Market stalls, seed merchants and small packing rooms close a few hundred plastic bags a day. They need a bench impulse bag sealer: a hand-pressed jaw that heats only while it is pressed and lets the weld cool before it opens. One person works it, with one hand on the bag, and must be able to see when it is heating. It must never heat unattended. Parts of the jaw that wear out should be renewable by the user with a screwdriver.

The maker is a small sheet-metal and machining shop. It has no money for moulds or press tools, and two people do the assembly.

| Need | Target or limit |
|---|---|
| Volume | 2,000 a year |
| Bags | PE and PP, up to 300 mm wide, 0.2 mm thick over both layers |
| Seal width | at least 1.5 mm |
| Jaw opening | at least 25 mm over the full bag width |
| Press that starts the heat | 50 N at most |
| Strength where the hand presses | 60 N, pushed or pulled, with no lasting damage |
| Pace | three seals a minute |
| Supply | 220 V, 300 W at most, earthed plug to NBR 14136 |
| Bare conductors within reach | 25 V at most, isolated from the mains |
| Counter space, with leads and cord bend | 400 x 250 mm |
| Mass | 5 kg at most |
| Renewing worn jaw parts | 10 minutes |
| Factory cost | US$60 at most |

---

**What one press has to do**

The hand must close the jaw, start the heat, stop it, and keep the jaw shut while the seam cools. I take 60 N as a hard press. The same 60 N pulled upwards against the open stop is the worse case for the frame. At 129 mm from the pivot it gives 60 x 0.129 = 7.7 Nm.

Three seals a minute at up to 2 s each is 6 s in 60, so the electrics work at 10% duty.

**A jaw that opens evenly**

A jaw hinged at one end, like a stapler, is the cheapest layout. With its pivot 40 mm beyond the bag, 25 mm of opening at the near end means 340 x 25/40 = 212 mm at the far end. That is too much travel for a hand that does this all day.

I choose a U-shaped frame that swings about an axis behind the seal. The whole bar then rises together. A 16 degree swing lifts it 129 x sin 16 = 36 mm. The 4 mm of pad travel and the arc take about 5 mm of that and leave 31 mm. The handle sits over the seal line, so the pad takes the press directly and the arms carry little of it.

The table is 300 x 200 mm and the arms pass outside it, 303 mm apart, so a 300 mm bag fits between them. The pad lies along the front edge, where the 33 mm skirt stiffens the sheet.

**Timing by hand, on a soft pad**

A timer board would guard against overheating, but it adds a board, a relay and a knob to a US$60 product. I let the hand time the heat, with a lamp to show it. This needs two distinct points in the stroke: heat on when pressed hard, heat off while the jaw is still shut.

Solid rubber can't provide them. A 3 mm strip at about 1.7 MPa gives under 0.1 mm at 50 N. An 8 mm silicone sponge, 10 kPa at 25%, gives about 1 mm for each 17 N; that rate is an estimate. The switch closes 2 mm deep, at 2 x 17 N plus the 5 N by which the return spring outpulls the frame's weight, which makes 39 N. It opens again by about 1.1 mm deep, and the seam cools under what pressure remains. Only the hand keeps the jaw shut, and the wait is to be tested.

The frame weighs about 8 N at the bar. If the return spring broke, the bar would sink 8/17 = 0.5 mm and the heat would stay off.

The hand can't be the only guard: 4 kg left on the handle press with 39 N, and would keep the ribbon hot for as long as they lay there. So a fixed-time relay sits in series with the switch, which also feeds it. It closes with each press, cuts the heat after 3 s at most and resets only once the switch has opened or the mains has failed. One M4 screw holds it under the table, behind the shaft. The coat is masked under the screw's head, so that the table earths it. It adds to the cost, and its exact time, its cut-off with the switch held closed and the life of its contacts at a few hundred inrushes a day are to be tested.

**Heat at a safe voltage**

Mains on the jaw breaks the 25 V limit, so an isolating transformer feeds the ribbon at 19 V. The ribbon is nickel-chromium, 2 x 0.1 mm and 301 mm long. Its resistance is 1.09 x 0.301/0.2 = 1.6 ohm, so it takes 11.6 A and 220 W. With losses the input is about 260 W.

A transformer rated for 260 W continuously weighs near 4 kg and would use up the mass limit. At 10% duty the winding heats like one at 260 x √0.1 = 82 W, and 1.4 kg is enough. A 110 C cut-out on the coil guards it.

**A ribbon that grows**

From cold to 250 C the ribbon grows about 301 x 14e-6 x 230 = 1 mm, and a slack ribbon would wrinkle the seam. A leaf spring at each end takes up 1.5 mm and pulls with about 5 N. The leaf is also the electrical terminal, and stands on a phenolic laminate block in the bar's end.

Steel backs the whole heated length, because an unbacked stretch would run hotter. The bar's lower edge turns up 10 degrees at each end to lift the copper tabs, and the hooks lie beyond the pad and the cloth. The bar is 6.35 x 36 mm flat on edge and bends under 0.01 mm at 60 N, so pressure stays even.

PTFE glass cloth keeps film off the ribbon. A stainless cover and a rear strip pinch it with two M4 screws. Once these are loosened the cloth slides out downwards and the ribbon unhooks.

**Bringing the motion inside**

The switch carries mains, so it belongs under the table. Two stub pivots would leave the motion outside. A 10 mm shaft that turns with the frame brings it in, and carries a striker that works the switch, takes the return spring and meets the open stop.

The shaft can only go in after the frame is welded. A grub screw would have to grip with 7.7/0.005 = 1,540 N. Instead a lever welded to the shaft's right end is pinned to the right arm 24 mm from the axis, where the load is 320 N. The left arm turns freely behind a circlip.

**Made without moulds or press tools**

At 2,000 a year, and with no press tools, sheet pieces are laser cut and folded. Table, legs and switch bracket are DC01, spot welded and powder coated together; the bottom pan is galvanised. The arms are 3.04 mm S235, welded to a bar sawn from stock flat. The shaft is turned from bright bar, so its bushes need no ground journals. The insulators are milled laminate.

The handle is a stock cabinet pull with 96 mm centres, which avoids a mould. The transformer, switch, relay, lamp, fuse holder, cord, bushes, ribbon, cloth and tapes are also bought.

**Order of assembly**

1. Weld and coat the table, then fit bushes, grommets, lamp and pad.
2. Fit the switch, the transformer, the relay and the mains entry.
3. Build up the coated frame with insulators, leaf springs, underlay, ribbon and cloth.
4. Pass the shaft through arms and bushes from the right, pressing its pin into the right arm. Fit the circlip, striker and return spring.
5. Clamp the cover, with its handle, over the cloth.
6. Wire the machine, set the switch in its slots, close the pan, then test earth, insulation, the relay's cut-off and a full-width seal.

**Check against the brief**

- Volume: not shown. Two people have about 2 working hours between them for each machine, so assembly must be timed.
- Bag width: to be tested. The ribbon heats 301 mm, so a 300 mm bag has almost no margin and must lie centrally. Nothing centres it yet: edge stops or a longer ribbon and bar must be added.
- Bag thickness: to be tested. I estimate 1.6 to 2 s for 0.2 mm.
- Seal width: met by the 2 mm ribbon, over 1.5 mm.
- Opening: met, 31 mm at the seal line. Under the tilted bar's rear edge, with play in the arms' eyes, about 29 mm is left, above the 25 mm.
- Press to heat: to be tested. I estimate 39 N, but the sponge's rate is still to be measured.
- Strength: met by calculation at 7.7 Nm for the arm (95 of 235 MPa), the striker across its screw holes (about 150 of 355 MPa) and the shaft at its screw holes (145 MPa in bending and twice the plain round's 39 MPa in torsion, together 198 of 355 MPa). Welds, striker screws and handle screws are to be tested.
- Pace: not shown. The estimated 2 s for the thickest bags already fill the transformer's 10% duty; the relay's 3 s would make it 15%, for which its heating must be worked out.
- Supply: met, about 260 of 300 W pressed and none with the jaw open, on an earthed NBR 14136 plug.
- No unattended heating: missed in part, the rest to be tested. The frame's own weight can't close the switch, but a load of 4 kg left on the handle can. The relay then cuts the heat after 3 s at most: 220 x 3 = 660 J, which warm the 510 g bar by 660/(0.51 x 460) = 3 C. If the switch's contacts welded shut, the relay would stay off after that. But with such contacts or such a load, each return of the mains would heat the ribbon for up to 3 s more with nobody there, and that much of the need is missed. It takes a relay fed ahead of the switch, which starts only as the switch closes. If the relay's own contacts welded, only the lamp would show it, so the user holds one long press each morning, in which the lamp must go out.
- Reachable voltage: 19 V under load. The open-circuit value with a broken ribbon is to be tested.
- Counter space: met, about 340 x 220 mm with leads and cord bend, within 400 x 250 mm.
- Mass: to be weighed. About 4.6 kg with the cord is only 8% under the 5 kg.
- Renewal in 10 minutes: to be tested for cloth, ribbon and tapes. Missed for the pad, whose silicone glue cures for hours: it needs a screwed holder.
- Cost: not costed, which is due before release, and the relay comes on top. Hand timing, laser-cut sheet, stock sections and the bought handle serve it.

Without a timer, a hard press of more than about 5 s can take the cloth past its 260 C, and overheated PTFE gives off harmful fumes. I don't accept that, so the same relay ends the heat after 3 s at most. Three seconds from cold already bring the ribbon to about 250 C, and at 10% duty its 220 W put 22 W on average into the jaw, which warms the bar. It gains 22/(0.51 x 460) = 0.09 C a second at first, so within minutes a 3 s press passes 260 C. The relay must be ordered with a shorter time, found on a warm bar; whether it then still seals the thickest bag from cold is to be tested.

Some weak spots are left. The thick pad and the upright handle make the machine 188 mm high with the jaw open. A leaf spring pushed right home while a ribbon is changed takes a small set; its block must get a stop against that.

design.py (build123d, millimetres) builds the pieces and their assembly, and ends with product, the parts list, where each made piece names the folder of its shop programs. Its other words: bodies: what moves as one, the first standing still; joins: how the copies of a body hold; joints: a tree, each at 0 in the pose drawn; flexible: thin and springy; stops: copies that meet at the end of a range; followers: pushed along until they touch; springs: their two ends; cables: drawn only; order: each copy with the way it comes from, and how far; show: about six seconds of the product at work; bends: pressed aside as the other moves; yearly: how many are made in a year; spec: the ratings, loads, sizes and flows of such a product. Part 1 of 2:

FILE: design.py
"""Bench impulse bag sealer: 300 mm seal, 220 V, 260 W."""

from math import cos, degrees, radians, sin, tan

from build123d import *


# Table and legs
WIDTH, DEPTH, HEIGHT, SKIRT = 300, 200, 82, 33
SHEET, BEND_R = 1.21, 1.2  # 18 gauge
CORNER_GAP, LAP_DROP = 0.4, 0.7  # lapped corners with a small relief
UNDERSIDE = HEIGHT - SHEET
LEG_TOP, LEG_FOOT, LEG_HEIGHT = 34, 26, 79
LAMP_AT, LAMP_HOLE = (-102, 63), 8.2

# Pad of soft silicone sponge (10 kPa at 25%), which takes 17 N for each mm that the bar sinks in.
# The hand times the heat: the switch closes 2 deep (39 N at the handle) and opens again by 1.1 deep,
# so the hand eases off and the seam cools under 10 to 19 N. The jaw's own weight (8 N) can't switch it on.
PAD_LENGTH, PAD_WIDTH, PAD_Y = 302, 15, -90
PAD_T, PAD_GIVE, SEALING_SINK, COOLING_SINK = 8, 4, 3, 1
FACING_WIDTH, CLOTH_T = 14, 0.13

# Rear wall and the pan that shuts in the mains parts
APRON_WIDTH, PAN_Z, PAN_T = 228, 20, 0.91
PAN_FRONT, PAN_FLANGE, PAN_SIDE, PAN_REAR = -62, 17, 33, 13
PAN_SIDE_Y, PAN_PLAY, LEG_PLAY = (-59, 63), 0.3, 1
REAR_SCREW_X, REAR_SCREW_Z = (-90, 90), 27
VENT_X, VENT_Y, VENT_LENGTH, VENT_WIDTH = range(-60, 21, 10), -10, 60, 4
PAN_SCREW_HOLE, CLINCH_HOLE = 4, 4.2  # room for the scatter of four bends
TABLE_SCREW_AT = (-10, -71)

# Swing frame, measured from the pivot with the jaw pressed home
PIVOT_Y, PIVOT_Z, OPENING = 39, 62, 16
ARM_T, ARM_WIDTH, ARM_UPRIGHT, ARM_LEAN, ARM_RISE, ARM_R = 3.04, 12.7, 46.5, 17, 4, 19
LEAD_HOLE, LEAD_HOLE_AT = 4, 46
ARM_EYE, EYE_PLAY, TAIL_LENGTH, PIN_D, WELD_PLAY = 18, 0.3, 24, 4, 0.1
SHAFT_D, SHAFT_CHAMFER = 10, 0.5
GROOVE_D, GROOVE_WIDTH, GROOVE_LAND, END_PLAY = 9.6, 1.1, 2, 0.3  # for a circlip DIN 471 10 x 1
BUSH_OD, BUSH_LENGTH, BUSH_FLANGE, BUSH_FLANGE_T = 12, 7, 18, 1

# Heater bar, measured from the middle of its lower edge
BAR_LENGTH, BAR_T, BAR_HEIGHT, BAR_EDGE = 309, 6.35, 36, 1.2  # its section under the cover
COVER_T, COVER_R, COVER_BOTTOM, COVER_CORNER = 1.21, 1.25, 8, 1.5  # sheet and rounded corners
CLAMP_SCREW_X, CLAMP_SCREW_Z = (-80, 80), 26.5
CLOTH_LENGTH, CLOTH_TOP, CLOTH_R = 307, 21, 0.5  # it ends below the screws, and slides out once they are loosened
STRIP_LENGTH, STRIP_TOP = 292, 33  # rear clamp strip, clear of the arms' welds
HEAD_NOTCH, HEAD_NOTCH_DEPTH = 8, 3  # room for the handle screws' heads
M3_CLOSE, M3_CLEAR, M4_CLEAR, TAP_DRILL, TAP_ROOM = 3.2, 3.4, 4.5, {3: 2.5, 4: 3.3}, 2

# Ribbon and its sprung terminals
RIBBON_WIDTH, RIBBON_T, HEATED_LENGTH = 2, 0.1, 301  # 1.6 ohm: 11.6 A at 19 V, 210 C after 1.5 s and 250 C after 3 s
TAB_LENGTH, TAB_WIDTH, TAB_T, TAB_EYE = 4.5, 4, 0.3, 2.4  # cold ends of copper, which begin on the steel
UNDERLAY_WIDTH, UNDERLAY_T, UNDERLAY_OVER = 5, 0.13, 0.7
RAMP_X, RAMP_ANGLE, RAMP_R = 149.5, 10, 15  # the bar's edge rises at the ends of the seal, and the hooks lie beyond pad and cloth
SEAT_X, BLOCK_X, SLOT_Z, SLOT_PLAY, RELIEF_R, RELIEF_IN = 151, 138.5, (5, 26), 0.1, 2.4, 1.6
SEAT_Z, SEAT_WIDTH, SEAT_DEPTH, BLOCK_WAIST, BLOCK_STEP = (15.5, 22), 4.76, 0.8, 6, 10
BLOCK_SCREW_Z, BLOCK_HOLE_DEPTH, LEAF_SCREW_Z, LEAF_PILOT, LEAF_PILOT_DEPTH = 10.5, 13, 19, 1.9, 10
LEAF_T, LEAF_WIDTH, LEAF_R, LEAF_TOP, LEAF_HOLE, SOLDER_EYE, SOLDER_Z = 0.38, 4.6, 1.6, 24.8, 2.4, 1.5, 23.3
KINK_Z, LEAF_PRELOAD = 15, 6  # each leaf takes up 1.5 mm, and pulls with 5 N
HOOK_REACH, HOOK_ANGLE, HOOK_LENGTH, HOOK_WIDTH, HOOK_NECK_Z = 4.1, 30, 2, 1.8, (1.9, 3.3)
REACH = PIVOT_Y - PAD_Y
BAR_Z = HEIGHT + PAD_T - PAD_GIVE + 2 * CLOTH_T + RIBBON_T + UNDERLAY_T - PIVOT_Z
ARM_X = BAR_LENGTH / 2 - ARM_T

# Handle, a stock cabinet pull
HANDLE_LENGTH, HANDLE_HEIGHT, HANDLE_TIP = 135, 31, 1
HANDLE_BELLY, HANDLE_END, HANDLE_DRAFT, HANDLE_EDGE = 16, 4.5, 3, 1.5
ARCH_SPAN, ARCH_RISE, ARCH_SINK = 86, 37, 12
HANDLE_SCREW_X, HANDLE_Y = (-48, 48), 0.7  # cabinet handle centres of 96, the heads clear of the cover's bend
HANDLE_PILOT, HANDLE_PILOT_DEPTH = 2.4, 14

# Striker, return spring and switch
STRIKER_X, STRIKER_WIDTH, STRIKER_T, STRIKER_DROP, STRIKER_R = 103, 36, 3.42, 3.5, 6.5
STRIKER_SCREW_X, SHAFT_EARTH_X, STRIKER_SEAT = (-8, 8), 77, (71, 123)
FINGER_WIDTH, FINGER_START, SHOULDER_END = 12, 38, 10
CRANK_Y, CRANK_Z, CRANK_END, HOOK_HOLE = 17, 28, 33, 4
CRANK_START, TONGUE_START, TONGUE_WIDTH = 22, 25, 8
BUMPER_D, BUMPER_T, BRACKET_T, BRACKET_R = 10, 3, 1.9, 2
FINGER_END = (UNDERSIDE - BRACKET_T - BUMPER_T - PIVOT_Z + STRIKER_DROP * cos(radians(OPENING))) / sin(radians(OPENING))
SWITCH_L, SWITCH_H, SWITCH_T, SWITCH_HOLES = 27.8, 15.9, 10.3, ((-11.1, 5.15), (11.1, -5.15))  # V3 microswitch
LEVER_AT, LEVER_LENGTH, LEVER_TILT, LEVER_SWING = (-11.5, 8.2), 26, 6.89, 6.8
SWITCH_X, SWITCH_Y, SWITCH_Z, SWITCH_SLOT = 100, -33.5, 45.3, 7.5
SHIELD_AT, SHIELD_LENGTH, SHIELD_HEIGHT, SHIELD_R, SHIELD_T = (2, -4), 42, 32, 4, 0.5
WEB_X = SWITCH_X - SWITCH_T / 2 - SHIELD_T
BRACKET_Y, BRACKET_FLANGE, BRACKET_BOTTOM, BRACKET_CORNER, HOOK_EDGE = (-55, -4), 48, 24, 2, 5
SPRING_WIRE, SPRING_OD, SPRING_COILS, SPRING_FREE, HOOK_SEAT = 1.4, 12, 15, 42.5, 1.25

# Electrics
CORE_W, CORE_H, CORE_STACK, COIL_OUT, CORE_FOOT_T = 68, 56, 50, 12, 1.2  # EI 66 in its frame
CORE_LIFT = 1.6  # it stands on washers that are thicker than the studs' weld flanges
CORE_AT, CORE_HOLES = (-20, -11.5), [(x, y) for x in (-17, 17) for y in (-41, 41)]
EARTH_AT, BOND_AT, PAN_EARTH_AT, CLIPS_AT = (5, 72), (45, 14), (50, -25), ((70, -48), (72, -10))
CORD_X, FUSE_X, ENTRY_Z = 40, 70, 44
CORD_HOLE, CORD_FLATS, CORD_D, FUSE_HOLE, FUSE_FLATS = 12, 10.8, 6.8, 12.3, 11.3
GROMMET_Y, GROMMET_Z, GROMMET_HOLE = -4, 70, 5
RELAY_AT, RELAY_SIDE, RELAY_T, RELAY_TAB = (-40, 71.6), 50.8, 30.7, 8  # between the shaft and the rear wall, which keeps it from turning
RELAY_TABS = ((16, 14), (16, 0), (16, -14), (-16, 14), (-16, -14))  # normally open, supply, neutral, common, normally closed
PLUG_AT = (-60, 111, 8.5)

MIN_Z = (Align.CENTER, Align.CENTER, Align.MIN)
MAX_Z = (Align.CENTER, Align.CENTER, Align.MAX)
SIDES = (-1, 1)


def strip(points, radius, thickness):
    """Section of a bent strip whose middle line runs through points; radius is the inside one."""
    with BuildSketch() as section:
        with BuildLine():
            FilletPolyline(*points, radius=radius + thickness / 2)
        trace(line_width=thickness)
    return section.sketch


def block(x, y, z, mode=Mode.ADD):
    """A box between the given limits."""
    with Locations((sum(x) / 2, sum(y) / 2, sum(z) / 2)):
        Box(abs(x[1] - x[0]), abs(y[1] - y[0]), abs(z[1] - z[0]), mode=mode)


def tapped(plane, d, depth):
    """A blind thread with its tapping hole and drill point, into the back of plane."""
    with Locations(plane):
        Cylinder(d / 2, depth - TAP_ROOM, align=MAX_Z, mode=Mode.SUBTRACT)
        Cylinder(TAP_DRILL[d] / 2, depth, align=MAX_Z, mode=Mode.SUBTRACT)
        with Locations((0, 0, -depth)):
            Cone(0, TAP_DRILL[d] / 2, 0.3 * TAP_DRILL[d], align=MAX_Z, mode=Mode.SUBTRACT)


def make_table():
    x, y, z, low, bend = (WIDTH - SHEET) / 2, (DEPTH - SHEET) / 2, HEIGHT - SHEET / 2, HEIGHT - SKIRT, BEND_R + SHEET
    with BuildPart() as table:
        with BuildSketch(Plane.YZ):
            add(strip([(-y, low), (-y, z), (y, z), (y, low)], BEND_R, SHEET))
        extrude(amount=WIDTH / 2 - bend, both=True)
        with BuildSketch(Plane.XZ):
            add(strip([(-x, low), (-x, z), (x, z), (x, low)], BEND_R, SHEET))
        extrude(amount=DEPTH / 2 - bend, both=True)
        with Locations((0, -y, low), (0, y, low)):  # the long skirts lap the short ones
            Box(WIDTH, SHEET, SKIRT - bend - LAP_DROP, align=MIN_Z)
        with Locations((-x, 0, low), (x, 0, low)):
            Box(SHEET, DEPTH - 2 * (SHEET + CORNER_GAP), SKIRT - bend - LAP_DROP, align=MIN_Z)
        with Locations((0, y, low)):
            Box(APRON_WIDTH, SHEET, low - PAN_Z, align=MAX_Z)
        with BuildSketch(Plane.XY.offset(HEIGHT)):
            add(top_holes())
        extrude(amount=-SHEET, mode=Mode.SUBTRACT)
        with BuildSketch(Plane.YZ):
            add(side_holes(BUSH_OD))  # reamed H7
        extrude(amount=WIDTH, both=True, mode=Mode.SUBTRACT)
        with BuildSketch(Plane.XZ):
            add(rear_holes())
        extrude(amount=-DEPTH, mode=Mode.SUBTRACT)
    return table.part


def top_holes():
    with BuildSketch() as holes:
        with Locations(LAMP_AT):
            Circle(LAMP_HOLE / 2)
        with Locations(RELAY_AT):
            Circle(M4_CLEAR / 2)
        with Locations(TABLE_SCREW_AT):
            Circle(PAN_SCREW_HOLE / 2)
    return holes.sketch


def side_holes(pivot):
    with BuildSketch() as holes:
        with Locations((PIVOT_Y, PIVOT_Z)):
            Circle(pivot / 2)
        with Locations((GROMMET_Y, GROMMET_Z)):
            Circle(GROMMET_HOLE / 2)
    return holes.sketch


def rear_holes():
    with BuildSketch() as holes:
        for x, d, flats in ((CORD_X, CORD_HOLE, CORD_FLATS), (FUSE_X, FUSE_HOLE, FUSE_FLATS)):
            with BuildSketch():
                with Locations((x, ENTRY_Z)):
                    Circle(d / 2)
                    Rectangle(d, flats, mode=Mode.INTERSECT)
        with Locations(*[(x, REAR_SCREW_Z) for x in REAR_SCREW_X]):
            Circle(PAN_SCREW_HOLE / 2)
    return holes.sketch


def make_leg():
    with BuildPart() as leg:
        with BuildSketch():
            add(strip([(LEG_TOP, SHEET / 2), (SHEET / 2, SHEET / 2), (SHEET / 2, LEG_TOP)], BEND_R, SHEET))
        extrude(amount=LEG_HEIGHT)
        with BuildSketch(Plane.XZ, Plane.YZ):
            Polygon((LEG_FOOT, 0), (LEG_TOP, 0), (LEG_TOP, HEIGHT - SKIRT), align=None)
        extrude(amount=SHEET, both=True, mode=Mode.SUBTRACT)
    return leg.part


PAN_HALF = WIDTH / 2 - SHEET - PAN_PLAY
PAN_FLOOR_HALF = WIDTH / 2 - 2 * SHEET - LEG_PLAY - BEND_R
PAN_BACK = DEPTH / 2 - SHEET
PAN_FLOOR_BACK = PAN_BACK - SHEET - LEG_PLAY - BEND_R
PAN_REAR_HALF = APRON_WIDTH / 2 - LEG_PLAY


def floor_holes():
    with BuildSketch() as holes:
        with Locations(*[(x, VENT_Y) for x in VENT_X]):
            SlotOverall(VENT_LENGTH, VENT_WIDTH, rotation=90)
        with Locations(PAN_EARTH_AT):
            Circle(M4_CLEAR / 2)
    return holes.sketch


def make_pan():
    floor, front, back, side = PAN_Z + PAN_T / 2, PAN_FRONT + PAN_T / 2, PAN_BACK - PAN_T / 2, PAN_HALF - PAN_T / 2
    top = UNDERSIDE - PAN_T / 2
    with BuildPart() as pan:
        with BuildSketch(Plane.YZ):
            add(strip([(PAN_FRONT - PAN_FLANGE, top), (front, top), (front, floor), (PAN_FLOOR_BACK, floor)], BEND_R, PAN_T))
        extrude(amount=PAN_FLOOR_HALF, both=True)
        with BuildSketch(Plane.YZ):
            add(strip([(0, floor), (back, floor), (back, PAN_Z + PAN_REAR)], BEND_R, PAN_T))
        extrude(amount=PAN_REAR_HALF, both=True)
        with BuildSketch(Plane.XZ.offset(-PAN_SIDE_Y[1])):
            add(strip([(-side, PAN_Z + PAN_SIDE), (-side, floor), (side, floor), (side, PAN_Z + PAN_SIDE)], BEND_R, PAN_T))
        extrude(amount=PAN_SIDE_Y[1] - PAN_SIDE_Y[0])
        with BuildSketch(Plane.XY.offset(PAN_Z)):
            add(floor_holes())
            with Locations(TABLE_SCREW_AT):
                Circle(CLINCH_HOLE / 2)
        extrude(amount=HEIGHT, mode=Mode.SUBTRACT)
        with BuildSketch(Plane.XZ):
            with Locations(*[(x, REAR_SCREW_Z) for x in REAR_SCREW_X]):
                Circle(CLINCH_HOLE / 2)
        extrude(amount=-DEPTH, mode=Mode.SUBTRACT)
    return pan.part


def make_pad():
    with BuildPart() as pad:
        Box(PAD_LENGTH, PAD_WIDTH, PAD_T, align=MIN_Z)
    return pad.part


def make_facing():
    with BuildPart() as facing:
        Box(PAD_LENGTH, FACING_WIDTH, CLOTH_T, align=MIN_Z)
    return facing.part


KNEE = Vector(-sin(radians(ARM_LEAN)), cos(radians(ARM_LEAN))) * ARM_UPRIGHT
ALONG_ARM = Vector(-cos(radians(ARM_RISE)), sin(radians(ARM_RISE)))
LEAD_EYE = KNEE + ALONG_ARM * LEAD_HOLE_AT
TAIL = -KNEE.normalized() * TAIL_LENGTH


def tail_outline(bore):
    """The eye on the shaft, and the tail below it that takes the drive pin."""
    with BuildSketch() as outline:
        with Locations(TAIL / 2):
            SlotCenterToCenter(TAIL_LENGTH, ARM_WIDTH, rotation=90 + ARM_LEAN)
        Circle(ARM_EYE / 2)
        Circle(bore / 2, mode=Mode.SUBTRACT)
    return outline.sketch


def arm_outline():
    with BuildSketch() as outline:
        add(strip([-TAIL / 3, KNEE, KNEE + ALONG_ARM * REACH], ARM_R - ARM_WIDTH / 2, ARM_WIDTH))
        with Locations((BAR_T / 2 - REACH, 0)):  # the tip butts on the bar
            Rectangle(REACH, 2 * REACH, align=(Align.MAX, Align.CENTER), mode=Mode.SUBTRACT)
        add(tail_outline(SHAFT_D + EYE_PLAY))
        with Locations(LEAD_EYE):
            Circle(LEAD_HOLE / 2, mode=Mode.SUBTRACT)
    return outline.sketch


def pinned_plate(outline):
    with BuildPart() as plate:
        extrude(Plane.YZ * outline, ARM_T)
        with BuildSketch(Plane.YZ):
            with Locations(TAIL):
                Circle(PIN_D / 2)  # H12, for a spring pin ISO 8752
        extrude(amount=ARM_T, mode=Mode.SUBTRACT)
    return plate.part


def make_arm():
    return pinned_plate(arm_outline())


def make_drive_lever():
    return pinned_plate(tail_outline(SHAFT_D + WELD_PLAY))


GROOVE_X = -BAR_LENGTH / 2 - END_PLAY - GROOVE_WIDTH
SHAFT_X = (GROOVE_X - GROOVE_LAND, BAR_LENGTH / 2 + ARM_T)
SHAFT_HOLES = (SHAFT_EARTH_X, *(STRIKER_X + x for x in STRIKER_SCREW_X))


def make_shaft():
    with BuildPart() as shaft:
        with BuildSketch(Plane.YZ.offset(SHAFT_X[0])):
            Circle(SHAFT_D / 2)
        extrude(amount=SHAFT_X[1] - SHAFT_X[0])
        chamfer(shaft.edges().filter_by(GeomType.CIRCLE), SHAFT_CHAMFER)
        with BuildSketch(Plane.YZ.offset(GROOVE_X)):
            Circle(SHAFT_D)
            Circle(GROOVE_D / 2, mode=Mode.SUBTRACT)
        extrude(amount=GROOVE_WIDTH, mode=Mode.SUBTRACT)
        block(STRIKER_SEAT, (-SHAFT_D, SHAFT_D), (-SHAFT_D, -STRIKER_DROP), Mode.SUBTRACT)
        with Locations(*[(x, 0) for x in SHAFT_HOLES]):
            Cylinder(2, 2 * SHAFT_D, mode=Mode.SUBTRACT)  # M4
    return shaft.part


HOOK_X = WEB_X - BRACKET_T / 2


def striker_plan(back):
    """The striker from its finger to the line y = back."""
    with BuildSketch() as plan:
        half = [(FINGER_WIDTH / 2, -FINGER_END), (FINGER_WIDTH / 2, -FINGER_START), (STRIKER_WIDTH / 2, -SHOULDER_END), (STRIKER_WIDTH / 2, back)]
        Polygon(*half, *[(-x, y) for x, y in half[::-1]], align=None)
        with Locations(*[(x, 0) for x in STRIKER_SCREW_X]):
            Circle(M4_CLEAR / 2, mode=Mode.SUBTRACT)
    return plan.sketch


def crank_cuts():
    """What leaves a notched tongue for the spring's hook; y counts down from the shaft."""
    with BuildSketch() as cuts:
        for s in SIDES:
            edge, side = s * STRIKER_WIDTH / 2, HOOK_X - STRIKER_X + s * TONGUE_WIDTH / 2
            Polygon((edge, CRANK_START), (side, TONGUE_START), (side, CRANK_END), (edge, CRANK_END), align=None)
            with Locations((side, CRANK_Z)):
                Circle(HOOK_HOLE / 2)
    return cuts.sketch


def make_striker():
    z, y = -STRIKER_DROP - STRIKER_T / 2, CRANK_Y + STRIKER_T / 2
    with BuildPart() as striker:
        with BuildSketch(Plane.YZ):
            add(strip([(-FINGER_END, z), (y, z), (y, -CRANK_END)], STRIKER_R, STRIKER_T))
        extrude(amount=STRIKER_WIDTH / 2, both=True)
        with BuildSketch():
            add(striker_plan(CRANK_Y + STRIKER_T))
        extrude(amount=-CRANK_END, mode=Mode.INTERSECT)
        with BuildSketch(-Plane.XZ):
            add(crank_cuts())
        extrude(amount=2 * y, mode=Mode.SUBTRACT)
    return striker.part


SWING = Pos(0, PIVOT_Y, PIVOT_Z) * Rot(-OPENING, 0, 0)
JAW = SWING * Pos(0, -REACH, BAR_Z)
CRANK_HOOK = (SWING * Pos(HOOK_X, CRANK_Y + STRIKER_T + HOOK_SEAT, -CRANK_Z)).position
BRACKET_HOOK = Vector(HOOK_X, BRACKET_Y[1] - HOOK_EDGE + HOOK_SEAT, CRANK_HOOK.Z)
SPRING_FITTED = CRANK_HOOK.Y - BRACKET_HOOK.Y


def bracket_holes():
    with BuildSketch() as holes:
        with Locations(*[(SWITCH_Y + y, SWITCH_Z + z) for y, z in SWITCH_HOLES]):
            SlotOverall(SWITCH_SLOT, M3_CLEAR, rotation=90)  # sets the switching point
        with Locations((BRACKET_Y[1] - HOOK_EDGE, CRANK_HOOK.Z)):
            Circle(HOOK_HOLE / 2)
    return holes.sketch


def make_bracket():
    x, z = -BRACKET_T / 2, UNDERSIDE - BRACKET_T / 2
    with BuildPart() as bracket:
        with BuildSketch(Plane.XZ.offset(-BRACKET_Y[1])):
            add(strip([(x, BRACKET_BOTTOM), (x, z), (BRACKET_FLANGE, z)], BRACKET_R, BRACKET_T))
        extrude(amount=BRACKET_Y[1] - BRACKET_Y[0])
        fillet(bracket.edges().filter_by(Axis.X).group_by(Axis.Z)[0] + bracket.edges().filter_by(Axis.Z).group_by(Axis.X)[-1], BRACKET_CORNER)
        with BuildSketch(Plane.YZ):
            add(bracket_holes())
        extrude(amount=-BRACKET_T, mode=Mode.SUBTRACT)
    return bracket.part


def make_switch_shield():
    with BuildPart() as shield:
        with BuildSketch():
            with Locations(SHIELD_AT):  # it reaches behind the terminals
                RectangleRounded(SHIELD_LENGTH, SHIELD_HEIGHT, SHIELD_R)
            with Locations(*SWITCH_HOLES):
                Circle(M3_CLEAR / 2, mode=Mode.SUBTRACT)
        extrude(amount=-SHIELD_T)
    return shield.part


def make_return_spring():
    r = (SPRING_OD - SPRING_WIRE) / 2
    with BuildPart() as spring:
        with BuildSketch(Plane.XY.offset(r + SPRING_WIRE)):  # the coils
            Circle(SPRING_OD / 2)
            Circle(SPRING_OD / 2 - SPRING_WIRE, mode=Mode.SUBTRACT)
        extrude(amount=SPRING_FITTED - 2 * (r + SPRING_WIRE))
        with Locations((0, 0, r), (0, 0, SPRING_FITTED - r)):  # the hooks
            Torus(r, SPRING_WIRE / 2, rotation=(90, 0, 0))
        Box(2 * SPRING_OD, 2 * SPRING_OD, SPRING_FITTED, align=MIN_Z, mode=Mode.INTERSECT)  # its length counts to the middle of the wire
    return spring.part


RISE = Vector(1, 0).rotate(Axis.Z, RAMP_ANGLE)
TOE_REACH, TAB_REACH = ((x - RAMP_X) / RISE.X for x in (SEAT_X, HEATED_LENGTH / 2))

def on_ramp(reach, below=0):
    """The point (x, z) so far along the ramp from its knee, on the line that lies below the bar's edge."""
    return Vector(RAMP_X + below * tan(radians(RAMP_ANGLE / 2)), -below) + RISE * reach


def along_edge(reach, below, thickness):
    """Section of a strip that follows the bar's edge and runs up both ramps."""
    half = [on_ramp(0, below + thickness / 2), on_ramp(reach, below + thickness / 2)]
    return strip([*[(-p.X, p.Y) for p in half[::-1]], *half], RAMP_R + below, thickness)


def bar_end():
    """What is cut from each end: the ramp, the room for the leaf, and the insulator's slot over a toe that cools the ribbon."""
    (low, high), out = SLOT_Z, BAR_LENGTH / 2 + 1
    with BuildSketch() as cut:
        with BuildLine():
            ramp = FilletPolyline((RAMP_X - RAMP_R, 0), on_ramp(0), on_ramp(TOE_REACH), radius=RAMP_R)
            Polyline(on_ramp(TOE_REACH), (SEAT_X, low), (BLOCK_X, low), (BLOCK_X, high), (out, high), (out, -1), (RAMP_X - RAMP_R, -1), ramp @ 0)
        make_face()
        with Locations((BLOCK_X + RELIEF_IN, low + RELIEF_IN), (BLOCK_X + RELIEF_IN, high - RELIEF_IN)):
            Circle(RELIEF_R)
    return cut.sketch

def make_heater_bar():
    with BuildPart() as bar:
        with BuildSketch(Plane.YZ):
            RectangleRounded(BAR_T, BAR_HEIGHT, BAR_EDGE, align=(Align.CENTER, Align.MIN))
        extrude(amount=BAR_LENGTH / 2, both=True)
        for s in SIDES:
            extrude(Plane((0, 0, 0), x_dir=(s, 0, 0), z_dir=(0, -s, 0)) * bar_end(), BAR_T, both=True, mode=Mode.SUBTRACT)
            tapped(Plane((s * BLOCK_X, 0, BLOCK_SCREW_Z), z_dir=(s, 0, 0)), 3, BLOCK_HOLE_DEPTH)  # M3
        with Locations(*[(x, 0, BAR_HEIGHT) for x in HANDLE_SCREW_X]):
            Box(HEAD_NOTCH, BAR_T, HEAD_NOTCH_DEPTH, align=MAX_Z, mode=Mode.SUBTRACT)
        extrude(Plane.XZ * clamp_holes(), BAR_T, both=True, mode=Mode.SUBTRACT)
    return bar.part


def clamp_holes():
    with BuildSketch() as holes:
        with Locations(*[(x, CLAMP_SCREW_Z) for x in CLAMP_SCREW_X]):
            Circle(M4_CLEAR / 2)
    return holes.sketch


BLOCK_SEAT, BLOCK_Z = SEAT_X - BLOCK_X, (SLOT_Z[0] + SLOT_PLAY, SLOT_Z[1] - SLOT_PLAY)
BLOCK_LENGTH = BLOCK_SEAT + SEAT_DEPTH


def make_insulator():
    across = (-BAR_T / 2, BAR_T / 2)
    with BuildPart() as insulator:
        block((0, BLOCK_LENGTH), across, BLOCK_Z)
        block((BLOCK_WAIST, BLOCK_LENGTH), across, (0, SEAT_Z[0]), Mode.SUBTRACT)  # room for its screw's head
        block((BLOCK_STEP, BLOCK_LENGTH), across, (SEAT_Z[1], BAR_HEIGHT), Mode.SUBTRACT)  # room behind the solder eye
        block((BLOCK_SEAT, BLOCK_LENGTH), (-SEAT_WIDTH / 2, SEAT_WIDTH / 2), SEAT_Z, Mode.SUBTRACT)  # the groove keeps the leaf from turning
        with Locations((0, 0, BLOCK_SCREW_Z)):
            Cylinder(M3_CLOSE / 2, 2 * BLOCK_LENGTH, rotation=(0, 90, 0), mode=Mode.SUBTRACT)
        with Locations(Plane((BLOCK_SEAT, 0, LEAF_SCREW_Z), z_dir=(1, 0, 0))):
            Cylinder(LEAF_PILOT / 2, LEAF_PILOT_DEPTH, align=MAX_Z, mode=Mode.SUBTRACT)
    return insulator.part


# The leaf's middle line (x, z): down from the seat, out at the kink, and into the hook
KINK_AT, HOOK_AT = Vector(SEAT_X + LEAF_T / 2, KINK_Z), on_ramp(HOOK_REACH, UNDERLAY_T + TAB_T / 2)
BLADE = HOOK_AT - KINK_AT
LEAF_LINE = [(KINK_AT.X, LEAF_TOP), KINK_AT, HOOK_AT, HOOK_AT + BLADE.normalized().rotate(Axis.Z, HOOK_ANGLE) * HOOK_LENGTH]


def leaf_outline(tip, neck, shoulder):
    """The leaf seen on its face, narrowing to the hook."""
    half = [(HOOK_WIDTH / 2, tip), (HOOK_WIDTH / 2, neck), (LEAF_WIDTH / 2, shoulder), (LEAF_WIDTH / 2, LEAF_TOP)]
    with BuildSketch() as outline:
        Polygon(*half, *[(-y, z) for y, z in half[::-1]], align=None)
        for z, d in ((LEAF_SCREW_Z, LEAF_HOLE), (SOLDER_Z, SOLDER_EYE)):
            with Locations((0, z)):
                Circle(d / 2, mode=Mode.SUBTRACT)
    return outline.sketch


def make_ribbon_spring():
    with BuildPart() as leaf:
        with BuildSketch(Plane.XZ):
            add(strip(LEAF_LINE, LEAF_R, LEAF_T))
        extrude(amount=LEAF_WIDTH, both=True)
        extrude(Plane.YZ * leaf_outline(-HOOK_LENGTH, *HOOK_NECK_Z), BAR_LENGTH, mode=Mode.INTERSECT)
    return leaf.part


def make_ribbon():
    start = on_ramp(TAB_REACH, UNDERLAY_T)
    eye = HOOK_REACH - TAB_REACH - (TAB_EYE**2 - HOOK_WIDTH**2) ** 0.5 / 2  # both edges of the hook press into its rim
    with BuildPart() as ribbon:
        with BuildSketch(Plane.XZ):
            add(along_edge(TAB_REACH + 1, UNDERLAY_T, RIBBON_T))
        extrude(amount=RIBBON_WIDTH / 2, both=True)
        with BuildSketch(*[Plane((s * start.X, 0, start.Y), x_dir=(s * RISE.X, 0, RISE.Y), z_dir=(s * RISE.Y, 0, -RISE.X)) for s in SIDES]):
            RectangleRounded(TAB_LENGTH, TAB_WIDTH, 0.8, align=(Align.MIN, Align.CENTER))
            with Locations((eye, 0)):
                Circle(TAB_EYE / 2, mode=Mode.SUBTRACT)
        extrude(amount=TAB_T)
    return ribbon.part


def make_underlay():
    with BuildPart() as underlay:
        with BuildSketch(Plane.XZ):
            add(along_edge(TOE_REACH + UNDERLAY_OVER, 0, UNDERLAY_T))
        extrude(amount=UNDERLAY_WIDTH / 2, both=True)
    return underlay.part


CLAMP_Y = BAR_T / 2 + CLOTH_T
CLOTH_Z = -UNDERLAY_T - RIBBON_T - CLOTH_T / 2


def make_cloth():
    y = (BAR_T + CLOTH_T) / 2
    with BuildPart() as cloth:
        with BuildSketch(Plane.YZ):
            add(strip([(-y, CLOTH_TOP), (-y, CLOTH_Z), (y, CLOTH_Z), (y, CLOTH_TOP)], CLOTH_R, CLOTH_T))
        extrude(amount=CLOTH_LENGTH / 2, both=True)
    return cloth.part


def make_cover():
    y, z = CLAMP_Y + COVER_T / 2, BAR_HEIGHT + COVER_T / 2
    with BuildPart() as cover:
        with BuildSketch(Plane.YZ):
            add(strip([(-y, COVER_BOTTOM), (-y, z), (CLAMP_Y + COVER_T, z)], COVER_R, COVER_T))
        extrude(amount=BAR_LENGTH / 2, both=True)
        fillet(cover.edges().filter_by(Axis.Y).group_by(Axis.Z)[0], COVER_CORNER)
        extrude(Plane.XZ * clamp_holes(), BAR_T, both=True, mode=Mode.SUBTRACT)
        with Locations(*[(x, HANDLE_Y, z) for x in HANDLE_SCREW_X]):
            Cylinder(M3_CLOSE / 2, 2 * COVER_T, mode=Mode.SUBTRACT)
    return cover.part


def rear_strip_outline():
    with BuildSketch() as outline:
        with Locations((0, (COVER_BOTTOM + STRIP_TOP) / 2)):
            RectangleRounded(STRIP_LENGTH, STRIP_TOP - COVER_BOTTOM, 2)
        add(clamp_holes(), mode=Mode.SUBTRACT)
    return outline.sketch


def make_rear_strip():
    with BuildPart() as rear:
        with BuildSketch(Plane.XZ):
            add(rear_strip_outline())
        extrude(amount=COVER_T)
    return rear.part


# Bought parts


def make_handle():
    """A round back between two leaning, bellied flanks, over the finger opening."""
    half, rise, bulge = HANDLE_LENGTH / 2, HANDLE_HEIGHT - HANDLE_TIP, (HANDLE_BELLY - HANDLE_END) / 2
    back_r, flank_r = (half**2 + rise**2) / (2 * rise), (half**2 + bulge**2) / (2 * bulge)
    with BuildPart() as handle:
        with BuildSketch(Plane.XZ):
            with Locations((0, HANDLE_HEIGHT - back_r)):
                Circle(back_r)
            Trapezoid(HANDLE_LENGTH, HANDLE_HEIGHT + 1, 90 - HANDLE_DRAFT, align=(Align.CENTER, Align.MIN), mode=Mode.INTERSECT)
        extrude(amount=HANDLE_BELLY, both=True)
        for s in SIDES:
            with Locations((0, s * (flank_r - HANDLE_BELLY / 2))):
                Cone(flank_r, flank_r - half * tan(radians(HANDLE_DRAFT)), half, align=MIN_Z, mode=Mode.INTERSECT)
        fillet([e for e in handle.edges() if e.center().Z > HANDLE_HEIGHT / 2], HANDLE_EDGE)
        with BuildSketch(Plane.XZ):
            with Locations((0, -ARCH_SINK)):
                Ellipse(ARCH_SPAN / 2, ARCH_RISE)
        extrude(amount=HANDLE_BELLY, both=True, mode=Mode.SUBTRACT)
        with Locations(*[(x, 0) for x in HANDLE_SCREW_X]):
            Cylinder(HANDLE_PILOT / 2, HANDLE_PILOT_DEPTH, align=MIN_Z, mode=Mode.SUBTRACT)
    return handle.part


def make_screw(d, length, head, high, point=0):
    """Pan head screw with a cross recess; a tapping screw has a point."""
    with BuildPart() as screw:
        with BuildSketch(Plane.XZ):
            with BuildLine():
                Polyline((0.3 * head, high), (0, high), (0, -length), ((0.1 if point else 0.4) * d, -length), (d / 2, (point or 0.12 * d) - length), (d / 2, 0), (head / 2, 0), (head / 2, 0.4 * high))
                TangentArc((head / 2, 0.4 * high), (0.3 * head, high), tangent=(0, 1))
            make_face()
        revolve(axis=Axis.Z)
        with Locations((0, 0, high)):
            for turn in (0, 90):
                Box(0.52 * head, 0.12 * head, 1.2 * high, rotation=(0, 0, turn), mode=Mode.SUBTRACT)
    return screw.part


def make_cap_screw():
    with BuildPart() as screw:
        Cylinder(2.75, 3, align=MIN_Z)
        Cylinder(1.5, 20, align=MAX_Z)
        with BuildSketch(Plane.XY.offset(3)):
            RegularPolygon(1.25, 6, major_radius=False)
        extrude(amount=-1.6, mode=Mode.SUBTRACT)
    return screw.part


def make_circlip():
    r = GROOVE_D / 2
    with BuildPart() as ring:
        with BuildSketch():
            with Locations((0, 0.36)):
                Circle(r + 1.44)
            Rectangle(8.4, r + 3.3, align=(Align.CENTER, Align.MAX))  # lugs
            Circle(r + 3.3, mode=Mode.INTERSECT)
            Circle(r, mode=Mode.SUBTRACT)
            Rectangle(2.4, 2 * r, align=(Align.CENTER, Align.MAX), mode=Mode.SUBTRACT)
            with Locations((-2.7, -6), (2.7, -6)):
                Circle(0.75, mode=Mode.SUBTRACT)
        extrude(amount=1)
    return ring.part


def make_nut(d, flats, high):
    with BuildPart() as nut:
        with BuildSketch():
            RegularPolygon(flats / 2, 6, major_radius=False)
            Circle(d / 2, mode=Mode.SUBTRACT)
        extrude(amount=high)
    return nut.part


def make_flange_nut():
    with BuildPart() as nut:
        add(make_nut(4, 7, 4.6))
        Cylinder(5, 0.8, align=MIN_Z)
        Hole(2)
    return nut.part


def make_washer(bore, outside, thickness):
    with BuildPart() as washer:
        Cylinder(outside / 2, thickness, align=MIN_Z)
        Hole(bore / 2)
    return washer.part


def make_weld_stud():
    with BuildPart() as stud:
        Cylinder(2.75, 1, align=MIN_Z)
        Cylinder(2, 10, align=MIN_Z)
    return stud.part


def make_clinch_nut():
    with BuildPart() as nut:
        Cylinder(3.15, 1.5, align=MIN_Z)
        Cylinder(CLINCH_HOLE / 2, 0.77, align=MAX_Z)
        Hole(1.5)
    return nut.part


def make_lock_nut():
    with BuildPart() as nut:
        add(make_nut(3, 5.5, 2.4))
        Cylinder(2.6, 4, align=MIN_Z)
        Hole(1.5)
    return nut.part


def make_spring_pin():
    with BuildPart() as pin:
        Cylinder(PIN_D / 2, 6, align=MIN_Z)
        Hole(PIN_D / 2 - 0.8)
        Box(PIN_D, 0.4, 12, align=(Align.MIN, Align.CENTER, Align.CENTER), mode=Mode.SUBTRACT)
    return pin.part


CLIP_LOOP, CLIP_T = (9.5, 2.7), 2.4


def make_cable_clip():
    with BuildPart() as clip:
        with BuildSketch(Plane.XZ):
            with Locations((-5, 0)):
                Rectangle(CLIP_LOOP[0] + 5, CLIP_T, align=Align.MIN)
            with Locations(CLIP_LOOP):
                Circle(2.7)
                Circle(1.5, mode=Mode.SUBTRACT)
        extrude(amount=5, both=True)
        Hole(2.2)
    return clip.part


def make_bush():
    with BuildPart() as bush:
        Cylinder(BUSH_OD / 2, BUSH_LENGTH - BUSH_FLANGE_T, align=MAX_Z)
        Cylinder(BUSH_FLANGE / 2, BUSH_FLANGE_T, align=MIN_Z)
        Hole((SHAFT_D + 0.06) / 2)  # bore E10, for bright bar h9
    return bush.part


def make_grommet():
    with BuildPart() as grommet:
        with Locations((0, 0, 0), (0, 0, -SHEET - 1.5)):
            Cylinder(4, 1.5, align=MIN_Z)
        fillet(grommet.edges(), 0.6)
        Cylinder(GROMMET_HOLE / 2, SHEET, align=MAX_Z)
        Hole(1.5)
    return grommet.part


def make_bumper():
    with BuildPart() as bumper:
        Cylinder(BUMPER_D / 2, BUMPER_T, align=MAX_Z)
    return bumper.part


RING_T, BARREL_D, EARTH_TAG = 0.75, 3.3, 12


def make_ring_terminal():
    with BuildPart() as terminal:
        with BuildSketch():
            Circle(4)
            Rectangle(EARTH_TAG - 4.2, 2.8, align=(Align.MIN, Align.CENTER))
            Circle(2.15, mode=Mode.SUBTRACT)
        extrude(amount=RING_T)
        with BuildSketch(Plane.YZ.offset(EARTH_TAG)):
            with Locations((0, BARREL_D / 2)):
                Circle(BARREL_D / 2)
                Circle(BARREL_D / 2 - 0.6, mode=Mode.SUBTRACT)
        extrude(amount=-4.4)
    return terminal.part


def make_switch():
    mid = SWITCH_T / 2
    with BuildPart() as body:
        with BuildSketch():
            RectangleRounded(SWITCH_L, SWITCH_H, 1)
            with Locations(*SWITCH_HOLES):
                Circle(1.55, mode=Mode.SUBTRACT)
        extrude(amount=SWITCH_T)
        with Locations(*[(*LEVER_AT, z) for z in (1.2, SWITCH_T - 1.2)]):
            Box(3, 2, 2.4)  # ears for the lever's pin
        with Locations((*LEVER_AT, mid)):
            Cylinder(0.8, SWITCH_T - 2, mode=Mode.SUBTRACT)
        with Locations((6.3, SWITCH_H / 2, mid)):
            Cylinder(2, 12, rotation=(90, 0, 0), mode=Mode.SUBTRACT)
        with Locations((-9, -SWITCH_H / 2 - 3.5, mid)):
            Box(0.5, 9, 4.8)  # common
        with Locations(*[(SWITCH_L / 2 + 3.5, y, mid) for y in (4.5, -1.5)]):
            Box(9, 0.5, 4.8)  # normally closed, normally open
    return body.part


def make_switch_lever():
    with BuildPart() as lever:
        with Locations(Location((*LEVER_AT, SWITCH_T / 2), (0, 0, LEVER_TILT))):
            Cylinder(0.7, SWITCH_T - 2.2)
            with Locations((LEVER_LENGTH / 2, 0.65)):
                Box(LEVER_LENGTH, 0.5, 4.4)
        with Locations((6.3, 8.85, SWITCH_T / 2)):
            Cylinder(1.5, 4, rotation=(90, 0, 0))  # plunger
    return lever.part


COIL_W, COIL_H, TAB_Y, TAB_Z, TAB_END = 43, 32, 10, -CORE_H / 2 - 10, CORE_STACK / 2 + COIL_OUT + 6


def make_transformer():
    with BuildPart() as core:
        Box(CORE_STACK, CORE_W, CORE_H, align=MAX_Z)
        with BuildSketch():
            RectangleRounded(CORE_STACK, CORE_W + 26, 3)
            with Locations(*CORE_HOLES):
                Circle(3, mode=Mode.SUBTRACT)
        extrude(amount=-CORE_FOOT_T)
        with Locations((0, 0, -CORE_H / 2)):
            Box(CORE_STACK, COIL_W, COIL_H, mode=Mode.SUBTRACT)
    return core.part


def make_transformer_coil():
    with BuildPart() as coil:
        with Locations((0, 0, -CORE_H / 2)):
            Box(CORE_STACK + 2 * COIL_OUT, COIL_W, COIL_H)
        fillet(coil.edges().filter_by(Axis.Z), 10)
        with Locations(*[(0, s * TAB_Y, TAB_Z) for s in SIDES]):
            Box(2 * TAB_END, 0.8, 4.8)  # primary tabs to the right, secondary to the left
    return coil.part


def make_cut_out():
    with BuildPart() as case:
        with BuildSketch():
            RectangleRounded(20, 7.5, 1)
        extrude(amount=3.7)
        with Locations((12, -2, 2), (12, 2, 2)):
            Cylinder(0.8, 4, rotation=(0, 90, 0))  # its two leads
    return case.part


def make_relay():
    with BuildPart() as relay:
        Box(RELAY_SIDE, RELAY_SIDE, RELAY_T, align=MIN_Z)
        Hole(2.5)
        with Locations(*[(*tab, RELAY_T) for tab in RELAY_TABS]):
            Box(0.8, 6.3, RELAY_TAB, align=MIN_Z)
    return relay.part


def make_lamp():
    with BuildPart() as holder:
        Cylinder(5, 1.5, align=MIN_Z)
        Cylinder(3.75, 4, align=MIN_Z)
        fillet(holder.edges().group_by(Axis.Z)[-1], 0.6)
        Cylinder(4, 16, align=MAX_Z)  # M8 x 0.75
        Cylinder(2.5, 4, align=MIN_Z, mode=Mode.SUBTRACT)
        with Locations((0, -2, -16), (0, 2, -16)):
            Cylinder(0.5, 5, align=MAX_Z)
    return holder.part


def make_lamp_lens():
    with BuildPart() as lens:
        Cylinder(2.5, 6.5, align=MIN_Z)
        fillet(lens.edges().group_by(Axis.Z)[-1], 2.3)
    return lens.part


def make_fuse_holder():
    with BuildPart() as holder:
        Cylinder(7.5, 3, align=MIN_Z)
        Cylinder(6, 9, align=MIN_Z)  # cap
        Cylinder(6, 10, align=MAX_Z)  # M12 x 1
        for s in SIDES:  # flats against turning
            block((-6, 6), (s * 5.5, s * 6), (-10, 0), Mode.SUBTRACT)
        Cylinder(4.5, 26, align=MAX_Z)
        with Locations((-3, 0, -26), (3, 0, -26)):
            Box(0.5, 4.8, 7, align=MAX_Z)
    return holder.part


def make_cord_grip():
    with BuildPart() as grip:
        Cylinder(CORD_HOLE / 2 - 0.1, SHEET + 0.1, align=MAX_Z)
        with Locations((0, 0, -SHEET - 0.1)):
            Cone(CORD_HOLE / 2 - 0.9, CORD_HOLE / 2 + 0.5, 8.3, align=MAX_Z)  # snaps behind the wall
        Box(20, CORD_FLATS - 0.2, 40, mode=Mode.INTERSECT)
        Cylinder(7.5, 6.4, align=MIN_Z)
        Hole(CORD_D / 2)
    return grip.part


def make_plug():
    """NBR 14136, 10 A: pins of 4 at 19, the earth pin 3 off their line."""
    with BuildPart() as plug:
        with BuildSketch(Plane.YZ):
            Polygon((-17.5, 0), (-13, -8.5), (13, -8.5), (17.5, 0), (13, 8.5), (-13, 8.5), align=None)
        extrude(amount=-22)
        Cone(8, 4.5, 20, rotation=(0, 90, 0), align=MIN_Z)
        with BuildSketch(Plane.YZ.offset(-22)):
            with Locations((-9.5, 0), (0, 3), (9.5, 0)):
                Circle(2)
        extrude(amount=-19)
    return plug.part


def toward(at, out, x=None):
    """The place at a point with z along out."""
    return Plane(at, x_dir=x, z_dir=out).location


UP, DOWN, LEFT, RIGHT, FRONT, BACK = (0, 0, 1), (0, 0, -1), (-1, 0, 0), (1, 0, 0), (0, -1, 0), (0, 1, 0)
ENDS = [JAW * Rot(0, 0, turn) for turn in (180, 0)]
CORNERS = [Pos(sx * (WIDTH / 2 - SHEET), sy * (DEPTH / 2 - SHEET)) * Rot(0, 0, turn) for sx, sy, turn in ((-1, -1, 0), (1, -1, 90), (1, 1, 180), (-1, 1, 270))]
SWITCH = toward((WEB_X + SHIELD_T, SWITCH_Y, SWITCH_Z), RIGHT, BACK)
CORE = Pos(*CORE_AT, UNDERSIDE - CORE_LIFT)
CUT_OUT = CORE * toward((CORE_STACK / 2 + COIL_OUT, 0, -CORE_H / 2 + 4), RIGHT, BACK)
STUDS = [CORE * toward((x, y, CORE_LIFT), DOWN) for x, y in CORE_HOLES]
EARTH, BOND = (toward((*at, UNDERSIDE), DOWN, RIGHT) for at in (EARTH_AT, BOND_AT))
CLIPS = [toward((*at, UNDERSIDE), DOWN, way) for at, way in zip(CLIPS_AT, (FRONT, LEFT))]
SEAT = SWING * toward((SHAFT_EARTH_X, 0, -STRIKER_DROP), DOWN, FRONT)
PAN_EARTH = toward((*PAN_EARTH_AT, PAN_Z + PAN_T), UP, BACK)
EARTH_TAGS = [EARTH * Pos(0, 0, 1), BOND * Pos(0, 0, 1), BOND * Pos(0, 0, 1 + RING_T) * Rot(0, 0, 90), SEAT, PAN_EARTH]
STRIKER_SCREWS = [SWING * toward((STRIKER_X + x, 0, -STRIKER_DROP - STRIKER_T), DOWN) for x in STRIKER_SCREW_X]
BLOCK_SCREW = toward((BLOCK_X + BLOCK_WAIST, 0, BLOCK_SCREW_Z), RIGHT)
LAMP = Pos(*LAMP_AT, HEIGHT)
FUSE = toward((FUSE_X, DEPTH / 2, ENTRY_Z), BACK, RIGHT)
RELAY = toward((*RELAY_AT, UNDERSIDE), DOWN, RIGHT)

if __name__ == "__main__":
    leg, arm, stud, bush, grommet, insulator, leaf = make_leg(), make_arm(), make_weld_stud(), make_bush(), make_grommet(), make_insulator(), make_ribbon_spring()
    m3x6, m3x16 = (make_screw(3, length, 5.6, 2.4) for length in (6, 16))
    m4x10, m4x14, m4x40 = (make_screw(4, length, 8, 3.1) for length in (10, 14, 40))
    handle_screw, flange_nut, clinch_nut, lock_nut, clip = make_screw(2.9, 13, 5.5, 2.4, 2.3), make_flange_nut(), make_clinch_nut(), make_lock_nut(), make_cable_clip()

    m3_washer, m4_washer, m3_lock, m4_lock = make_washer(3.2, 7, 0.5), make_washer(4.3, 9, 0.8), make_washer(3.1, 6.2, 0.8), make_washer(4.1, 7.6, 0.9)
    cap_screw, leaf_screw, m6_washer, earth_terminal = make_cap_screw(), make_screw(2.2, 9.5, 4.2, 1.83, 1.76), make_washer(6.4, 12, CORE_LIFT), make_ring_terminal()
    assembly = Compound(children=[
        Location() * make_table(),  # Table-1
        *[corner * leg for corner in CORNERS],  # Leg
        Pos(WEB_X, 0, 0) * make_bracket(),  # Switch bracket-1
        *[place * stud for place in STUDS + CLIPS],  # Weld stud
        *[place * stud for place in (EARTH, BOND)],  # Earth stud
        Location() * make_pan(),  # Bottom pan-1
        toward((*TABLE_SCREW_AT, UNDERSIDE - PAN_T), DOWN) * clinch_nut,  # Pan nut-1
        *[toward((x, PAN_BACK - PAN_T, REAR_SCREW_Z), FRONT) * clinch_nut for x in REAR_SCREW_X],  # Pan nut
        Pos(*TABLE_SCREW_AT, HEIGHT) * m3x6,  # Pan screw-1
        *[toward((x, DEPTH / 2, REAR_SCREW_Z), BACK) * m3x6 for x in REAR_SCREW_X],  # Pan screw
        Pos(0, PAD_Y, HEIGHT) * make_pad(),  # Pad-1
        Pos(0, PAD_Y, HEIGHT + PAD_T) * make_facing(),  # Pad facing-1

        *[toward((s * WIDTH / 2, PIVOT_Y, PIVOT_Z), (s, 0, 0)) * bush for s in SIDES],  # Bush
        *[toward((s * WIDTH / 2, GROMMET_Y, GROMMET_Z), (s, 0, 0)) * grommet for s in SIDES],  # Grommet
        Pos(STRIKER_X, PIVOT_Y - FINGER_END + 2, UNDERSIDE - BRACKET_T) * make_bumper(),  # Bumper-1
        SWITCH * make_switch_shield(),  # Switch shield-1
        SWITCH * make_switch(),  # Microswitch-1
        SWITCH * make_switch_lever(),  # Microswitch lever-1
        *[SWITCH * Pos(x, y, SWITCH_T) * cap_screw for x, y in SWITCH_HOLES],  # Switch screw
        *[SWITCH * toward((x, y, -SHIELD_T - BRACKET_T), DOWN) * m3_washer for x, y in SWITCH_HOLES],  # Switch washer
        *[SWITCH * toward((x, y, -SHIELD_T - BRACKET_T - 0.5), DOWN) * lock_nut for x, y in SWITCH_HOLES],  # Switch nut
        CORE * make_transformer(),  # Transformer-1
        CORE * make_transformer_coil(),  # Transformer coil-1
        CUT_OUT * make_cut_out(),  # Thermal cut-out-1
        RELAY * make_relay(),  # Time relay-1
        Pos(*RELAY_AT, HEIGHT) * m4x40,  # Relay screw-1
        RELAY * Pos(0, 0, RELAY_T) * flange_nut,  # Relay nut-1
        *[place * m6_washer for place in STUDS],  # Spacer washer
        *[place * Pos(0, 0, CORE_LIFT + CORE_FOOT_T) * flange_nut for place in STUDS],  # Stud nut
        *[place * Pos(0, 0, 1) * clip for place in CLIPS],  # Cable clip
        *[place * Pos(0, 0, 1 + CLIP_T) * flange_nut for place in CLIPS],  # Stud nut
        *[place * earth_terminal for place in EARTH_TAGS],  # Earth terminal
        EARTH * Pos(0, 0, 1 + RING_T) * m4_washer,  # Earth washer-1
        EARTH * Pos(0, 0, 1.8 + RING_T) * flange_nut,  # Earth nut-1
        BOND * Pos(0, 0, 1 + 2 * RING_T) * flange_nut,  # Earth nut-2
        PAN_EARTH * Pos(0, 0, RING_T) * flange_nut,  # Earth nut-3
        toward((*PAN_EARTH_AT, PAN_Z), DOWN) * m4x10,  # Earth screw-1
        SEAT * Pos(0, 0, RING_T + 0.9) * m4x10,  # Earth screw-2
        LAMP * make_lamp(),  # Indicator lamp-1
        LAMP * make_lamp_lens(),  # Indicator lens-1
        LAMP * Pos(0, 0, -SHEET - 2) * make_nut(8, 10, 2),  # Lamp nut-1
        FUSE * make_fuse_holder(),  # Fuse holder-1
        FUSE * Pos(0, 0, -SHEET - 2) * make_nut(12, 14, 2),  # Fuse holder nut-1
        toward((CORD_X, DEPTH / 2, ENTRY_Z), BACK, RIGHT) * make_cord_grip(),  # Cord grip-1
        Pos(*PLUG_AT) * make_plug(),  # Mains plug-1
        toward(BRACKET_HOOK, BACK, RIGHT) * make_return_spring(),  # Return spring-1
        SWING * make_shaft(),  # Shaft-1
        SWING * Pos(STRIKER_X, 0, 0) * make_striker(),  # Striker-1
        *[place * m4_lock for place in (*STRIKER_SCREWS, SEAT * Pos(0, 0, RING_T))],  # Shaft lock washer
        *[place * Pos(0, 0, 0.9) * m4x10 for place in STRIKER_SCREWS],  # Striker screw
        SWING * Pos(BAR_LENGTH / 2, 0, 0) * make_drive_lever(),  # Drive lever-1
        SWING * toward((BAR_LENGTH / 2 - 3, TAIL.X, TAIL.Y), RIGHT) * make_spring_pin(),  # Drive pin-1
        SWING * toward((GROOVE_X, 0, 0), RIGHT, BACK) * make_circlip(),  # Shaft circlip-1
        *[SWING * Pos(x, 0, 0) * arm for x in (-BAR_LENGTH / 2, ARM_X)],  # Arm
        JAW * make_heater_bar(),  # Heater bar-1
        *[end * Pos(BLOCK_X, 0, 0) * insulator for end in ENDS],  # Insulator
        *[end * BLOCK_SCREW * m3_lock for end in ENDS],  # Bar lock washer
        *[end * BLOCK_SCREW * Pos(0, 0, 0.8) * m3x16 for end in ENDS],  # Insulator screw
        JAW * make_underlay(),  # Underlay-1
        *[end * leaf for end in ENDS],  # Ribbon spring
        *[end * toward((SEAT_X + LEAF_T, 0, LEAF_SCREW_Z), RIGHT) * leaf_screw for end in ENDS],  # Leaf screw
        JAW * make_ribbon(),  # Heating ribbon-1
        JAW * make_cloth(),  # Cloth-1
        JAW * make_cover(),  # Cover-1
        JAW * Pos(0, CLAMP_Y + COVER_T, 0) * make_rear_strip(),  # Rear strip-1
        *[JAW * toward((x, -CLAMP_Y - COVER_T, CLAMP_SCREW_Z), FRONT) * m4x14 for x in CLAMP_SCREW_X],  # Cover screw
        *[JAW * toward((x, CLAMP_Y + COVER_T, CLAMP_SCREW_Z), BACK, RIGHT) * flange_nut for x in CLAMP_SCREW_X],  # Cover nut
        JAW * Pos(0, HANDLE_Y, BAR_HEIGHT + COVER_T) * make_handle(),  # Handle-1
        *[JAW * toward((x, HANDLE_Y, BAR_HEIGHT), DOWN) * handle_screw for x in HANDLE_SCREW_X],  # Handle screw
    ])


def spot(place, x=0, y=0, z=0):
    return (place * Pos(x, y, z)).position


def wire(d, colour, *points):
    """A wire through points (place, direction) on the table, or (body, place, direction)."""
    return {"d": d, "finish": f"{colour} plastic", "through": [["table", *p][-3:] for p in points]}


def knot(body, hole, s):
    """A knot on the inner side of a hole, which takes the pull on the lead, and the way out through the hole."""
    turns = [((-4 * s, 0, 3), (s, -1, 0)), ((-2 * s, -3, -1), DOWN), ((-6 * s, -3, -2), (-s, 1, 1)), ((0, 0, 0), (s, 0, 0)), ((s * ARM_T, 0, 0), (s, 0, 0))]
    return [(body, spot(hole, *at), way) for at, way in turns]


def heater_lead(s, bulge, *inside):
    """1 mm2, from the secondary out through the grommet and the arm's hole to the ribbon spring, in whose eye it is hooked and soldered."""
    eye, end = Pos(spot(SWING, s * ARM_X, LEAD_EYE.X, LEAD_EYE.Y)), ENDS[s > 0]
    return wire(2, "#1287b5", *inside, *knot("table", Pos(s * (WIDTH / 2 - 2 * SHEET), GROMMET_Y, GROMMET_Z), s),
                ((s * (WIDTH / 2 + 6), GROMMET_Y - 3, HEIGHT - 3), UP), ("swing", spot(eye, -5 * s, 0, -12), UP), *knot("swing", eye, s),
                ("swing", spot(eye, 0.8 * bulge * s, -18, -1), (0.2 * s, -1, 0)), ("swing", spot(eye, bulge * s, -55, -4), FRONT),
                ("swing", spot(end, BAR_LENGTH / 2 + 4, 0, 5), (-s, 0, 0)), ("swing", spot(end, BAR_LENGTH / 2, 0, 11), JAW_UP),
                ("swing", spot(end, BAR_LENGTH / 2, 0, SOLDER_Z - 3), JAW_UP), ("swing", spot(end, SEAT_X + LEAF_T, 0, SOLDER_Z), (-s, 0, 0)))


def sunk(depth):
    """The frame's angle with the bar so deep in the pad."""
    return OPENING - degrees((PAD_GIVE - depth) / REACH)


def numbered(name, count):
    return [f"{name}-{n + 1}" for n in range(count)]


def put(way, travel, *copies):
    return {"put": list(copies), "from": way, "travel": travel}


PRIMARY, SECONDARY = ([spot(CORE, s * TAB_END, y, TAB_Z) for y in (-TAB_Y, TAB_Y)] for s in (1, -1))
BARRELS = [spot(tag, EARTH_TAG, 0, BARREL_D / 2) for tag in EARTH_TAGS]
RELAY_TIPS = [spot(RELAY, *tab, RELAY_T + RELAY_TAB) for tab in RELAY_TABS]
LOOPS = [spot(place, CLIP_LOOP[0], 0, 1 + CLIP_LOOP[1]) for place in CLIPS]
CORD_END = (CORD_X, DEPTH / 2 - 16, ENTRY_Z)
JAW_UP, JAW_BACK = JAW.z_axis.direction, JAW.y_axis.direction
GREY = "#a5a59f paint"
product = {
    "name": "Bench impulse bag sealer",
    "yearly": 2000,
    "pieces": {
        "Table": {"folder": "table", "material": "steel DC01", "finish": GREY},
        "Leg": {"folder": "leg", "material": "steel DC01", "finish": GREY},
        "Switch bracket": {"folder": "switch_bracket", "material": "steel DC01", "finish": GREY},
        "Bottom pan": {"folder": "bottom_pan", "material": "galvanised steel DX51D", "finish": "zinc steel"},
        "Pad": {"folder": "pad", "material": "foam", "finish": "black rubber"},  # silicone sponge, 200 C
